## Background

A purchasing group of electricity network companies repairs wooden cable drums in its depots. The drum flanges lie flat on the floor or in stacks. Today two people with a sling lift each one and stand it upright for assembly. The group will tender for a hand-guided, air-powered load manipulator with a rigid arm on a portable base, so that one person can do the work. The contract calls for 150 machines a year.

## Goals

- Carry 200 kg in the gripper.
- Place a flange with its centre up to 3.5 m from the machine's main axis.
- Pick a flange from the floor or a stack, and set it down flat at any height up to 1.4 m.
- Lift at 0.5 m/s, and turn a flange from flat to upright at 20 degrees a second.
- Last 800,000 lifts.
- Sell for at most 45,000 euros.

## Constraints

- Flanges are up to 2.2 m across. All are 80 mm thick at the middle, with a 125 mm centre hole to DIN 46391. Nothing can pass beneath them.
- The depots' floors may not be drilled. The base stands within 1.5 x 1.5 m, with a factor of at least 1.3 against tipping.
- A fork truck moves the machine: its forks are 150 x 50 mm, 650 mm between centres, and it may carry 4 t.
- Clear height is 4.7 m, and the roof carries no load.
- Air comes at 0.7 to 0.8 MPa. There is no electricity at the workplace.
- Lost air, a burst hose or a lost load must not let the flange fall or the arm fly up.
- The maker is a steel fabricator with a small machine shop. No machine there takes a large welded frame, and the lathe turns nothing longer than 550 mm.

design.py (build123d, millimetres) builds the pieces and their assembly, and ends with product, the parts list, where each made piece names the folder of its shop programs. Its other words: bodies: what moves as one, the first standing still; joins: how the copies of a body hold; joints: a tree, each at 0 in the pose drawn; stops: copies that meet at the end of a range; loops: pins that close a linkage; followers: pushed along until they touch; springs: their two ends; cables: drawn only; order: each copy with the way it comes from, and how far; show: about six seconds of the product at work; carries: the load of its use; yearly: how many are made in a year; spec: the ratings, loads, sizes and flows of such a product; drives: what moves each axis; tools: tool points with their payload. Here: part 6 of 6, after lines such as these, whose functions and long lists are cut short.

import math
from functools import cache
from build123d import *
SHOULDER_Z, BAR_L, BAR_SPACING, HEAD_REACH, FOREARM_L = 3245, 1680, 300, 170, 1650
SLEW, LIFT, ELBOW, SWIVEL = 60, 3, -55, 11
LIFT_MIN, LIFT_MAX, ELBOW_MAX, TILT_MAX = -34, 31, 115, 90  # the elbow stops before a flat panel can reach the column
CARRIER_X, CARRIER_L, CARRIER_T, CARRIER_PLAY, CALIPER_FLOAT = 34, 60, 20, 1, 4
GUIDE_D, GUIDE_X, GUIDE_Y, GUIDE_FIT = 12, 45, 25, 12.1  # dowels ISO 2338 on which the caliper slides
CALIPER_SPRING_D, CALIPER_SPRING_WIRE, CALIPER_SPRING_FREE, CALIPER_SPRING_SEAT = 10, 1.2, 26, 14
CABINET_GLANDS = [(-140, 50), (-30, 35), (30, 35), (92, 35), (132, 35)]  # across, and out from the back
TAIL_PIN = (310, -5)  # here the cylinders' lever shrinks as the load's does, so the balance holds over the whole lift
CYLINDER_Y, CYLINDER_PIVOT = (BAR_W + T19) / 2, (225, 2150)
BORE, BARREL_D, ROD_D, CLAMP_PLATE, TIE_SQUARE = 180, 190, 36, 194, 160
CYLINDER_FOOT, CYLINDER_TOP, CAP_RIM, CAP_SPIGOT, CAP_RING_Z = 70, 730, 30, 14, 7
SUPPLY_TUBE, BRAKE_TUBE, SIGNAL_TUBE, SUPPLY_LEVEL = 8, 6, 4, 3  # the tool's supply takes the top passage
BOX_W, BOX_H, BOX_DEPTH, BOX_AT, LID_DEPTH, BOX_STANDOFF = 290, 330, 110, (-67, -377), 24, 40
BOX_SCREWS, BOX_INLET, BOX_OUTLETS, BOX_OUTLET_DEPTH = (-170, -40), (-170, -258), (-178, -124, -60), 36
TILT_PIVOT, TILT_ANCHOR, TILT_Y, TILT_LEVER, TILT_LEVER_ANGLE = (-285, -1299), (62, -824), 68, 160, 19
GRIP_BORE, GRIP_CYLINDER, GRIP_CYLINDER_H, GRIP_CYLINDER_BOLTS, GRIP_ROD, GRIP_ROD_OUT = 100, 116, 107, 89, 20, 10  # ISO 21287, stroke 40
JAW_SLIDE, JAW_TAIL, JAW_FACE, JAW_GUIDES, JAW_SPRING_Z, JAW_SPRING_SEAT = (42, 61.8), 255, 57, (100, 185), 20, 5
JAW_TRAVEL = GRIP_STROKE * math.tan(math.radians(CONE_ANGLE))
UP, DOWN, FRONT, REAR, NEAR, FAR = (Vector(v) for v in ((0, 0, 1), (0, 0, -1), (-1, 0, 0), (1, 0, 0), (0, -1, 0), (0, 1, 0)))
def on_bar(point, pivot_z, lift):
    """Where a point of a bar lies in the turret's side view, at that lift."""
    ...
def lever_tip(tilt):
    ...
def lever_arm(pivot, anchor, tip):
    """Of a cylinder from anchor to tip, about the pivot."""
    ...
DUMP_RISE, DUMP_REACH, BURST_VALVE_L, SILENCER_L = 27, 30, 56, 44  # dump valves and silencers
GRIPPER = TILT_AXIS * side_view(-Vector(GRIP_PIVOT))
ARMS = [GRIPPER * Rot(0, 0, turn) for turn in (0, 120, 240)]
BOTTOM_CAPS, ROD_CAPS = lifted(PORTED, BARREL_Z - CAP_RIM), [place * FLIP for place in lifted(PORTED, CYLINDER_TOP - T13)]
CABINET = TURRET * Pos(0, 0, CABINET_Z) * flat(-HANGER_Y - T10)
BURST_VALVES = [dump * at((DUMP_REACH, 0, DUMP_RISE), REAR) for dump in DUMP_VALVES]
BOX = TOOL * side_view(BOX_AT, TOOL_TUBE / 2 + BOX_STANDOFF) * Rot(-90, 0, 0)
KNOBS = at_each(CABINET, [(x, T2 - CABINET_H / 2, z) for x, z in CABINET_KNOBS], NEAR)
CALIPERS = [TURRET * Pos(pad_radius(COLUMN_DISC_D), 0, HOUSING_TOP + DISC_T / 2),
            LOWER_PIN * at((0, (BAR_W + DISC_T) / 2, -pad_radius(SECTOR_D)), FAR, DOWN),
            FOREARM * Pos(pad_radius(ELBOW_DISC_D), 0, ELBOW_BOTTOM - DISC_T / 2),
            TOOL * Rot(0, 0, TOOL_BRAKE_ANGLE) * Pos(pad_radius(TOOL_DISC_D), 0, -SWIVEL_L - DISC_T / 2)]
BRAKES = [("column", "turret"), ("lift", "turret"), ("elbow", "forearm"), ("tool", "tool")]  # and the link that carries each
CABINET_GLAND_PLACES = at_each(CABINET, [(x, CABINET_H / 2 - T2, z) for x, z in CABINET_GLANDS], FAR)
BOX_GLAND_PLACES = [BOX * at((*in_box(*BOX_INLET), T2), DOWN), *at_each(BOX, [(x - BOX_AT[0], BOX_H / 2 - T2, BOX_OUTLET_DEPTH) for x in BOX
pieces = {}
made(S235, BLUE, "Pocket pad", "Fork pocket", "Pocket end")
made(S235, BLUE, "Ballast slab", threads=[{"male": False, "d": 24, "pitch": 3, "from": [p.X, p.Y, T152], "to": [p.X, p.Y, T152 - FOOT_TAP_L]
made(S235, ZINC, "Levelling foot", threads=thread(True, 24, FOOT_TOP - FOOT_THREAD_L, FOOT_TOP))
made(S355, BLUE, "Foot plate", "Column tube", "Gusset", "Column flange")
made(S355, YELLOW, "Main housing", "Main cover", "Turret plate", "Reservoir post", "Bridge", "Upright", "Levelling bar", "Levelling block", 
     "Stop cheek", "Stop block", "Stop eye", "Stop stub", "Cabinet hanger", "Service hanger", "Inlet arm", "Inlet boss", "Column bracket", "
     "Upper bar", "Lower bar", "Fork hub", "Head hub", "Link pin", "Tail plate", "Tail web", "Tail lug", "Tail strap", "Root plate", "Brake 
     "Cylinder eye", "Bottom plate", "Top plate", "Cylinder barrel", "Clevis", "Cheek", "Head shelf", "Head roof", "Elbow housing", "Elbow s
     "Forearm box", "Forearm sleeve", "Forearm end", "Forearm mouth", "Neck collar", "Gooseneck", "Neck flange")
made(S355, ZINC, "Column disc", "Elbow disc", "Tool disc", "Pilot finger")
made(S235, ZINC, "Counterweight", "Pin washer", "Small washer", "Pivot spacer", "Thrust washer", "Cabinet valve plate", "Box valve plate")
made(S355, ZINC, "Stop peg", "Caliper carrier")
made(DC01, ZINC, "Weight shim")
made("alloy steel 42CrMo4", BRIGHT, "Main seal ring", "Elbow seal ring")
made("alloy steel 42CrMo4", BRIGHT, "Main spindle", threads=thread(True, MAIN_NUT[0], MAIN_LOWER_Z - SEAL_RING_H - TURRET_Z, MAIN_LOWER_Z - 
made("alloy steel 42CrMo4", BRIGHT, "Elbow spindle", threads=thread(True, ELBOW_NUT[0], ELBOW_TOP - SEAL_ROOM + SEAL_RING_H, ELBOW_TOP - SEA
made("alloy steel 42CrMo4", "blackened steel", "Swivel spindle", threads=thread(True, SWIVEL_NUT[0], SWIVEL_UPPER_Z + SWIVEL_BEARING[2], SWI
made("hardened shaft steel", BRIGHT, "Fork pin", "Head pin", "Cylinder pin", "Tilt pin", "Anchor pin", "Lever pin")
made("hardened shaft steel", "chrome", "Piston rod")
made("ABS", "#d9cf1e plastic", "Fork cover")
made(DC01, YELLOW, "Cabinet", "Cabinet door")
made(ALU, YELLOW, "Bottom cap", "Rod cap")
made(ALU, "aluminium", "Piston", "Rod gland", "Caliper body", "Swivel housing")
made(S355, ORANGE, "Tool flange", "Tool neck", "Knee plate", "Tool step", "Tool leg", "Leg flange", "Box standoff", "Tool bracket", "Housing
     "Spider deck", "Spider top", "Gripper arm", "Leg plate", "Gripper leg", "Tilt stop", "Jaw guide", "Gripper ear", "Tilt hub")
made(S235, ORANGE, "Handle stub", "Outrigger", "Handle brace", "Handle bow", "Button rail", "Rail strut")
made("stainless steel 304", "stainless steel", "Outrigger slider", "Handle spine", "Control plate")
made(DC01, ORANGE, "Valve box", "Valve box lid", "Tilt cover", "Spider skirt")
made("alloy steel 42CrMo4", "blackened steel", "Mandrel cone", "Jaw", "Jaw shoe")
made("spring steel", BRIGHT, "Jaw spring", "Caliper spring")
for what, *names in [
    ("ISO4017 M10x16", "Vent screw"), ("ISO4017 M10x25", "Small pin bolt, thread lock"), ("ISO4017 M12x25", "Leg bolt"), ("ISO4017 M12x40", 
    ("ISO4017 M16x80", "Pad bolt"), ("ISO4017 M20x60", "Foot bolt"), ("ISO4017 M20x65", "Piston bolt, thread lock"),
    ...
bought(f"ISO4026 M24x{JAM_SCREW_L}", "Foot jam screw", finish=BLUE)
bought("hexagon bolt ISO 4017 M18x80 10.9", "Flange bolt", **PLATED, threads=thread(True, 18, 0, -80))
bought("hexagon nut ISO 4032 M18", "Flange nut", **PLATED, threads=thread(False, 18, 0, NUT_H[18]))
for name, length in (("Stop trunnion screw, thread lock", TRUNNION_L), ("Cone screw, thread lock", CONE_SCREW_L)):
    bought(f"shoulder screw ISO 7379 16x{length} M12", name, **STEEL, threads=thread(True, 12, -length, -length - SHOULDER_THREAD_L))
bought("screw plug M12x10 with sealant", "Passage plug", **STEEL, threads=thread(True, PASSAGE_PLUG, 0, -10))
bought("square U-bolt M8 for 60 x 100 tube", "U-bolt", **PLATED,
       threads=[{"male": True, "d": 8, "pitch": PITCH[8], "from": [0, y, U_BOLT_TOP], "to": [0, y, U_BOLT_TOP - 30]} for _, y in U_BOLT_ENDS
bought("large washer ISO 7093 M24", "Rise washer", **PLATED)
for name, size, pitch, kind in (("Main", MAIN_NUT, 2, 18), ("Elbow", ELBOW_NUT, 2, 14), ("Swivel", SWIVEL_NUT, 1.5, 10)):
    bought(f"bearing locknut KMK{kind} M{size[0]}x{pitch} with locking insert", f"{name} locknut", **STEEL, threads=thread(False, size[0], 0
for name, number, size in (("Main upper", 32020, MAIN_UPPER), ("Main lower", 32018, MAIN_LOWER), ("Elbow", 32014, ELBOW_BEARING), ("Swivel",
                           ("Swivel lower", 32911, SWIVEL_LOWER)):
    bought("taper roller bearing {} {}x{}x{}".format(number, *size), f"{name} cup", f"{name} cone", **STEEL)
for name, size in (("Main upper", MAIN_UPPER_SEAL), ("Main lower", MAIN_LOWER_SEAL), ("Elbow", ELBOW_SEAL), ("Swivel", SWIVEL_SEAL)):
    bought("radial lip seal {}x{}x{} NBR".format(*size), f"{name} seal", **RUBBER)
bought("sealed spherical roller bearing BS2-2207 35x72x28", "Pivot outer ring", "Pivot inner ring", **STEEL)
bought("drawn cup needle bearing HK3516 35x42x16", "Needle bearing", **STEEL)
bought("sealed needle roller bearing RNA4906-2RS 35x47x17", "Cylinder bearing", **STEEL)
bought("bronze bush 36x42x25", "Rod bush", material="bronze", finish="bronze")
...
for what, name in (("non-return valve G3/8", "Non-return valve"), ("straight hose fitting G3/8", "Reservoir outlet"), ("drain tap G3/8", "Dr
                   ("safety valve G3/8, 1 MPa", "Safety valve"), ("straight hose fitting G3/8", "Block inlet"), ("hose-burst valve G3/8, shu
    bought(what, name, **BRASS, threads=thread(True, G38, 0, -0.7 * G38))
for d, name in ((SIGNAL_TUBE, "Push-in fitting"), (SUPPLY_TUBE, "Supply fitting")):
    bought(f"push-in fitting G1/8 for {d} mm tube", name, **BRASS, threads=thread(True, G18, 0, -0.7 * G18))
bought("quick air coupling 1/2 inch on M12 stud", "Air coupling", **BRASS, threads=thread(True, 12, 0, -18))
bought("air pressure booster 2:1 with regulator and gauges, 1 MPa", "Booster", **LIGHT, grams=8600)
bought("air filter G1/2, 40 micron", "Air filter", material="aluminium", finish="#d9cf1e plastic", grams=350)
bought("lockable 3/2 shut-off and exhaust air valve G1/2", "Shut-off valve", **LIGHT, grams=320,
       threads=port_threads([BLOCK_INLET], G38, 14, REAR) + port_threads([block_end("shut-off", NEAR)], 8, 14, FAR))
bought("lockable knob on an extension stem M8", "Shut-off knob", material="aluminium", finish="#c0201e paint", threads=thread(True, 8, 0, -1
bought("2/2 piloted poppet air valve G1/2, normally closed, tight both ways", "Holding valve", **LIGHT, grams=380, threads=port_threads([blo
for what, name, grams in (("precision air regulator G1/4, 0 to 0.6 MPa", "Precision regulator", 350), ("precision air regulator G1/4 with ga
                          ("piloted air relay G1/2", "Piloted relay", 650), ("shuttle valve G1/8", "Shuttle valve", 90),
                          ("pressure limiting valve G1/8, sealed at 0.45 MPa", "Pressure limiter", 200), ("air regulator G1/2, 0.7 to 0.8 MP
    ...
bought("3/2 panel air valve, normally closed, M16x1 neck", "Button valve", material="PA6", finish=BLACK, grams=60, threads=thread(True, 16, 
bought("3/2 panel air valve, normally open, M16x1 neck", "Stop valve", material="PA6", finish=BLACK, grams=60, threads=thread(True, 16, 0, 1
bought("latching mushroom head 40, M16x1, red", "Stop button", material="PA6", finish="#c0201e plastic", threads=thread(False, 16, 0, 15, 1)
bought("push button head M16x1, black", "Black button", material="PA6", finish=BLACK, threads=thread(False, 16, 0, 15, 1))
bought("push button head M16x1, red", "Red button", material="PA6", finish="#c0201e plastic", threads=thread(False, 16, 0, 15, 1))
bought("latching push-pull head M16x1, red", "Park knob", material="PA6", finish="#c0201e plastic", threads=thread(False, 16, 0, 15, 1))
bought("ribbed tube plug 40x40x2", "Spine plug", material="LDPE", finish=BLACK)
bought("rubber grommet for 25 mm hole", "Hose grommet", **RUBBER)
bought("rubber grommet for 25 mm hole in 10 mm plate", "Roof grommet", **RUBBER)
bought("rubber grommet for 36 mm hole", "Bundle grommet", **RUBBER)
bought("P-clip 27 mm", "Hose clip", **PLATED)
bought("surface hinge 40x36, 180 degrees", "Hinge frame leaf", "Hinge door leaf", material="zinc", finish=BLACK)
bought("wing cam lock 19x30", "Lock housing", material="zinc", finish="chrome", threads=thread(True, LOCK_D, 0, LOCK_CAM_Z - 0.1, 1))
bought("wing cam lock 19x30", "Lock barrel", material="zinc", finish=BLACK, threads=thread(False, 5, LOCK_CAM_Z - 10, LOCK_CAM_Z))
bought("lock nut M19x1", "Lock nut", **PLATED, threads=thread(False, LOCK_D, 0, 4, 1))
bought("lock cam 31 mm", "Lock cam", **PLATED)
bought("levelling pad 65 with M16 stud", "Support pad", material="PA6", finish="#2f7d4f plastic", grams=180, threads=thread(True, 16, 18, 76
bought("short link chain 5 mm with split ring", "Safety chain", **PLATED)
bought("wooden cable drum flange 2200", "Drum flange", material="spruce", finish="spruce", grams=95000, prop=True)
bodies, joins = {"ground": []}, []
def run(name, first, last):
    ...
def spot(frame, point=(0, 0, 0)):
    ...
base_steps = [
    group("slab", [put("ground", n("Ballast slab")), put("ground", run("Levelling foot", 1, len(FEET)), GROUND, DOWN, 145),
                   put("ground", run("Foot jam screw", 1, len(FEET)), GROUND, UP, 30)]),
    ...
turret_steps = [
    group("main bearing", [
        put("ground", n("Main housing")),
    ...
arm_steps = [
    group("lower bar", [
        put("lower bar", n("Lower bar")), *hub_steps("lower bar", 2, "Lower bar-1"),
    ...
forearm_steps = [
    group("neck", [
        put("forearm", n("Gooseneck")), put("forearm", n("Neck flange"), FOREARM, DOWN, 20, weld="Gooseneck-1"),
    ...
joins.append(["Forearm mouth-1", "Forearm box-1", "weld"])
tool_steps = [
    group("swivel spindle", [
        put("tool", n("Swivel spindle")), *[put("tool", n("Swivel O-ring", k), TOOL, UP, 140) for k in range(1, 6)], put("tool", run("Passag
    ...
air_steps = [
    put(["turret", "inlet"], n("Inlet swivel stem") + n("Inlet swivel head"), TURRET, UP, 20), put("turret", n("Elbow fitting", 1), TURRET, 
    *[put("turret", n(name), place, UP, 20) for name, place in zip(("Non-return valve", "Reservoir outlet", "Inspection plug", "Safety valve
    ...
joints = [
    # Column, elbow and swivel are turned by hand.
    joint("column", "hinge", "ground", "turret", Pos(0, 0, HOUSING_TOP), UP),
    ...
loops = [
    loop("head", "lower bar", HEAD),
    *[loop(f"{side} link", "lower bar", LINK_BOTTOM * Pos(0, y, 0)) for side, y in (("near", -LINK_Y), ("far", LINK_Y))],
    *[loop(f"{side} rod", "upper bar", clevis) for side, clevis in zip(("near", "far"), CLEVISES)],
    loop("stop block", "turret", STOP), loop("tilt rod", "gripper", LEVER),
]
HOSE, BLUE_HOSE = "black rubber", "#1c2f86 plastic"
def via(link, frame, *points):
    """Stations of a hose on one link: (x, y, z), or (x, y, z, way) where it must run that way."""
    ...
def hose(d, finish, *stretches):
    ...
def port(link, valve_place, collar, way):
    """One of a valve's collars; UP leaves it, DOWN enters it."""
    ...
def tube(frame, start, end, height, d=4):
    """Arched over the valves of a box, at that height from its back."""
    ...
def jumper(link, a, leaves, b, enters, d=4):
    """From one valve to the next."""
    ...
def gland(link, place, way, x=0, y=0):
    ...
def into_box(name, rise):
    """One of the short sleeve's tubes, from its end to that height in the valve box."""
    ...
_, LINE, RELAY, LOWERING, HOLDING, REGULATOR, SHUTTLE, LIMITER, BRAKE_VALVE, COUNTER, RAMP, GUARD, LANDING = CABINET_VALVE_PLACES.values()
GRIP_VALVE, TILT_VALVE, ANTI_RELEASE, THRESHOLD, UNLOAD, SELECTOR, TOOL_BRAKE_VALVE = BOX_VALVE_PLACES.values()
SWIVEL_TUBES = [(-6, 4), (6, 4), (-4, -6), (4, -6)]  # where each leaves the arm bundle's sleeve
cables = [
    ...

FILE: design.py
    *[tube(CABINET, gland("turret", CABINET_GLAND_PLACES[0] * Pos(x, y, -40), DOWN) + via("turret", CABINET, (CABINET_GLANDS[0][0] + x + 12, 150, 80)), end, height, d)
      for (x, y), end, height, d in zip(SWIVEL_TUBES[1:] + [(0, 9)], (
          port("turret", RAMP, 1, DOWN), via("turret", KNOBS[1], (-15, 0, -44, UP)), port("turret", LANDING, 1, DOWN), port("turret", BRAKE_VALVE, 4, DOWN)),
          (92, 118, 104, 100), (SIGNAL_TUBE, SIGNAL_TUBE, SIGNAL_TUBE, BRAKE_TUBE))],
    *[tube(CABINET, via("turret", knob, (x, 0, -44, DOWN)), port("turret", place, collar, DOWN), height)
      for knob, x, place, collar, height in ((KNOBS[0], -15, LINE, 0, 100), (KNOBS[0], 15, COUNTER, 0, 85), (KNOBS[1], 15, BRAKE_VALVE, 2, 108))],
    # ---- Logic in the valve box
    *[jumper("tool", *ends) for ends in (
        (GRIP_VALVE, 6, TILT_VALVE, 4, SUPPLY_TUBE), (TILT_VALVE, 5, TOOL_BRAKE_VALVE, 3, BRAKE_TUBE), (SELECTOR, 0, TOOL_BRAKE_VALVE, 1),
        (GRIP_VALVE, 2, THRESHOLD, 2), (ANTI_RELEASE, 3, UNLOAD, 1), (ANTI_RELEASE, 0, GRIP_VALVE, 5))],
    *[tube(BOX, into_box(name, rise), port("tool", place, collar, DOWN), height, d)
      for name, rise, place, collar, height, d in (("supply", 70, GRIP_VALVE, 4, 84, SUPPLY_TUBE), ("run", 60, SELECTOR, 0, 96, SIGNAL_TUBE),
                                                   ("landed", 65, ANTI_RELEASE, 2, 100, SIGNAL_TUBE), ("brake", 70, TOOL_BRAKE_VALVE, 0, 104, BRAKE_TUBE))],
    # The loaded balance passes through the box, from the handle to the swivel.
    tube(BOX, into_box("balance", 70), via("tool", BOX, (BOX_OUTLETS[0] - BOX_AT[0], 118, 70)) + gland("tool", BOX_GLAND_PLACES[1] * Pos(0, 6, -10), UP), 102),
    # The selector's air comes back from the stop button's valve.
    tube(BOX, gland("tool", BOX_GLAND_PLACES[2] * Pos(0, 6, -10), DOWN) + via("tool", BOX, (BOX_OUTLETS[1] - BOX_AT[0], 118, 70)), port("tool", SELECTOR, 2, DOWN), 96),
    *[tube(BOX, gland("tool", BOX_GLAND_PLACES[k] * Pos(x, 0, -10), DOWN) + via("tool", BOX, (BOX_OUTLETS[k - 1] - BOX_AT[0] + x, 124, 62)), port("tool", place, collar, DOWN), height)
      for k, x, place, collar, height in ((1, -6, GRIP_VALVE, 0, 100), (1, 0, SELECTOR, 1, 88), (1, 6, TILT_VALVE, 2, 104), (1, -3, UNLOAD, 0, 98), (1, 3, UNLOAD, 3, 104),
                                          (2, -8, GRIP_VALVE, 1, 94), (2, -3, ANTI_RELEASE, 1, 78), (2, 3, SELECTOR, 3, 88), (2, 8, TILT_VALVE, 6, 100))],
    # The two-hand lines pass from one rail's bundle to the other's.
    hose(6, BLUE_HOSE, gland("tool", BOX_GLAND_PLACES[1] * Pos(0, 0, -10), DOWN), via("tool", BOX, ((BOX_OUTLETS[0] + BOX_OUTLETS[1]) / 2 - BOX_AT[0], 126, BOX_OUTLET_DEPTH)),
         gland("tool", BOX_GLAND_PLACES[2] * Pos(0, 0, -10), UP)),
]

SUPPLY_MPA, PEAK_MPA, LIFT_MPA, PAYLOAD_KG = 0.7, 0.8, 0.45, 200
LIFT_AREA = 2 * math.pi / 4 * (BORE ** 2 - ROD_D ** 2)
LIFT_LEVER = lever_arm((0, SHOULDER_Z), CYLINDER_PIVOT, on_bar(TAIL_PIN, SHOULDER_Z, 0))  # arm level; toward the ends it shrinks with the load's own lever
TILT_WORST_LEVER = min(lever_arm(TILT_PIVOT, TILT_ANCHOR, lever_tip(tilt)) for tilt in (0, TILT_MAX))


def push(bore, mpa):
    return round(math.pi / 4 * bore ** 2 * mpa)


def torques(area, lever, limit=PEAK_MPA):
    return {word: 10 * math.floor(area * min(mpa, limit) * lever / 10000) for word, mpa in (("rated", SUPPLY_MPA), ("peak", PEAK_MPA))}


product = {
    "name": "Pneumatic rigid-arm load manipulator",
    "yearly": 150,

    "pieces": pieces,
    "bodies": bodies,
    "joins": joins,
    "joints": joints,
    "loops": loops,
    "stops": [
        {"joint": "lift", "at": LIFT_MIN - LIFT, "between": ["Stop buffer-1", "Stop block-1"]},
        {"joint": "lift", "at": LIFT_MAX - LIFT, "between": ["Rise buffer-1", "Stop block-1"]},
        *[{"joint": "elbow", "at": end - ELBOW, "between": ["Elbow striker-1", f"Elbow buffer-{k}"]} for k, end in enumerate((ELBOW_MAX, -ELBOW_MAX), 1)],
        {"joint": "tilt", "at": TILT_MAX, "between": ["Tilt stop-1", "Tilt side-1"]},
        {"joint": "door", "at": 0, "between": ["Cabinet door-1", "Cabinet-1"]},
        {"joint": "door", "at": 180, "between": ["Hinge door leaf-1", "Hinge frame leaf-1"]},
    ],
    "followers": [{"joint": f"jaw {k}", "between": [f"Jaw-{k}", "Mandrel cone-1"], "toward": -1} for k in (1, 2, 3)],
    "springs": [{"copy": f"Jaw spring-{k}", "from": [f"jaw {k}", spot(arm, (JAW_FACE - JAW_SPRING_SEAT, 0, JAW_SPRING_Z))],
                 "to": ["gripper", spot(arm, (JAW_GUIDES[0] + JAW_SPRING_SEAT, 0, JAW_SPRING_Z))]} for k, arm in enumerate(ARMS, 1)]
    + [{"copy": f"Caliper spring-{k}", "from": [link, spot(caliper, (GUIDE_X, 0, CARRIER_T / 2 - CALIPER_SPRING_SEAT))],
        "to": [f"{name} caliper", spot(caliper, (GUIDE_X, 0, CARRIER_T / 2 + CALIPER_FLOAT))]} for k, ((name, link), caliper) in enumerate(zip(BRAKES, CALIPERS), 1)],
    "drives": [
        {"joint": "lift", "by": ["Cylinder barrel-1", "Piston-1"], **torques(LIFT_AREA, LIFT_LEVER, LIFT_MPA), "speed": 17},
        {"joint": "tilt", "by": ["Tilt cylinder-1", "Tilt rod-1"], **torques(push(125, 1), TILT_WORST_LEVER), "speed": 20},
        {"joint": "grip", "by": ["Grip cylinder-1", "Grip rod-1"], "rated": push(GRIP_BORE, SUPPLY_MPA), "peak": push(GRIP_BORE, PEAK_MPA), "speed": 50},
        *[{"joint": f"{name} brake", "by": [f"Brake cylinder-{k}", f"Brake ram-{k}"], "rated": push(63, SUPPLY_MPA), "peak": push(63, PEAK_MPA), "speed": 20} for k, (name, _) in enumerate(BRAKES, 1)],
    ],
    "tools": [{"on": "Mandrel cone-1", "at": spot(GRIPPER), "payload_kg": PAYLOAD_KG}],
    "carries": [{"on": run("Jaw shoe", 1, 3), "newtons": round(9.81 * PAYLOAD_KG)}],
    "cables": cables,
    "order": base_steps + turret_steps + arm_steps + forearm_steps + tool_steps + air_steps,
    "show": [
        {"move": {"lift": -16}, "seconds": 1},
        {"move": {"lift": 24}, "seconds": 1.3},
        {"move": {"column": 35, "inlet": -35, "elbow": 70, "swivel": -40}, "seconds": 1.6},
        {"move": {"tilt": TILT_MAX}, "seconds": 1.2},
        {"move": {"lift": -4, "swivel": 30}, "seconds": 1.1},
    ],
    "spec": {
        "grams": 3430000,
        "loads": [{"in": name, "bar": 10} for name in ("Reservoir post-1", "Cylinder barrel-1")],
        "work": [{"drive": "near piston", "by": "fluid", "out": "lift", "travel": LIFT_MAX - LIFT_MIN, "newtons": round(9.81 * PAYLOAD_KG * BAR_L), "rated": round(LIFT_AREA * LIFT_MPA)},
                 {"drive": "grip", "by": "fluid", "out": "jaw 1", "travel": round(JAW_TRAVEL, 1), "newtons": 5000, "rated": push(GRIP_BORE, SUPPLY_MPA)}],
        "flows": [{"of": "air", "bar": 10 * PEAK_MPA, "in": spot(inlet, (0, 0, BURST_VALVE_L - 2)), "out": spot(cap, (BORE / 4, 0, CAP_RIM + CAP_SPIGOT + 10)), "bore": 8}
                  for inlet, cap in zip(BURST_VALVES, ROD_CAPS)],
    },
}
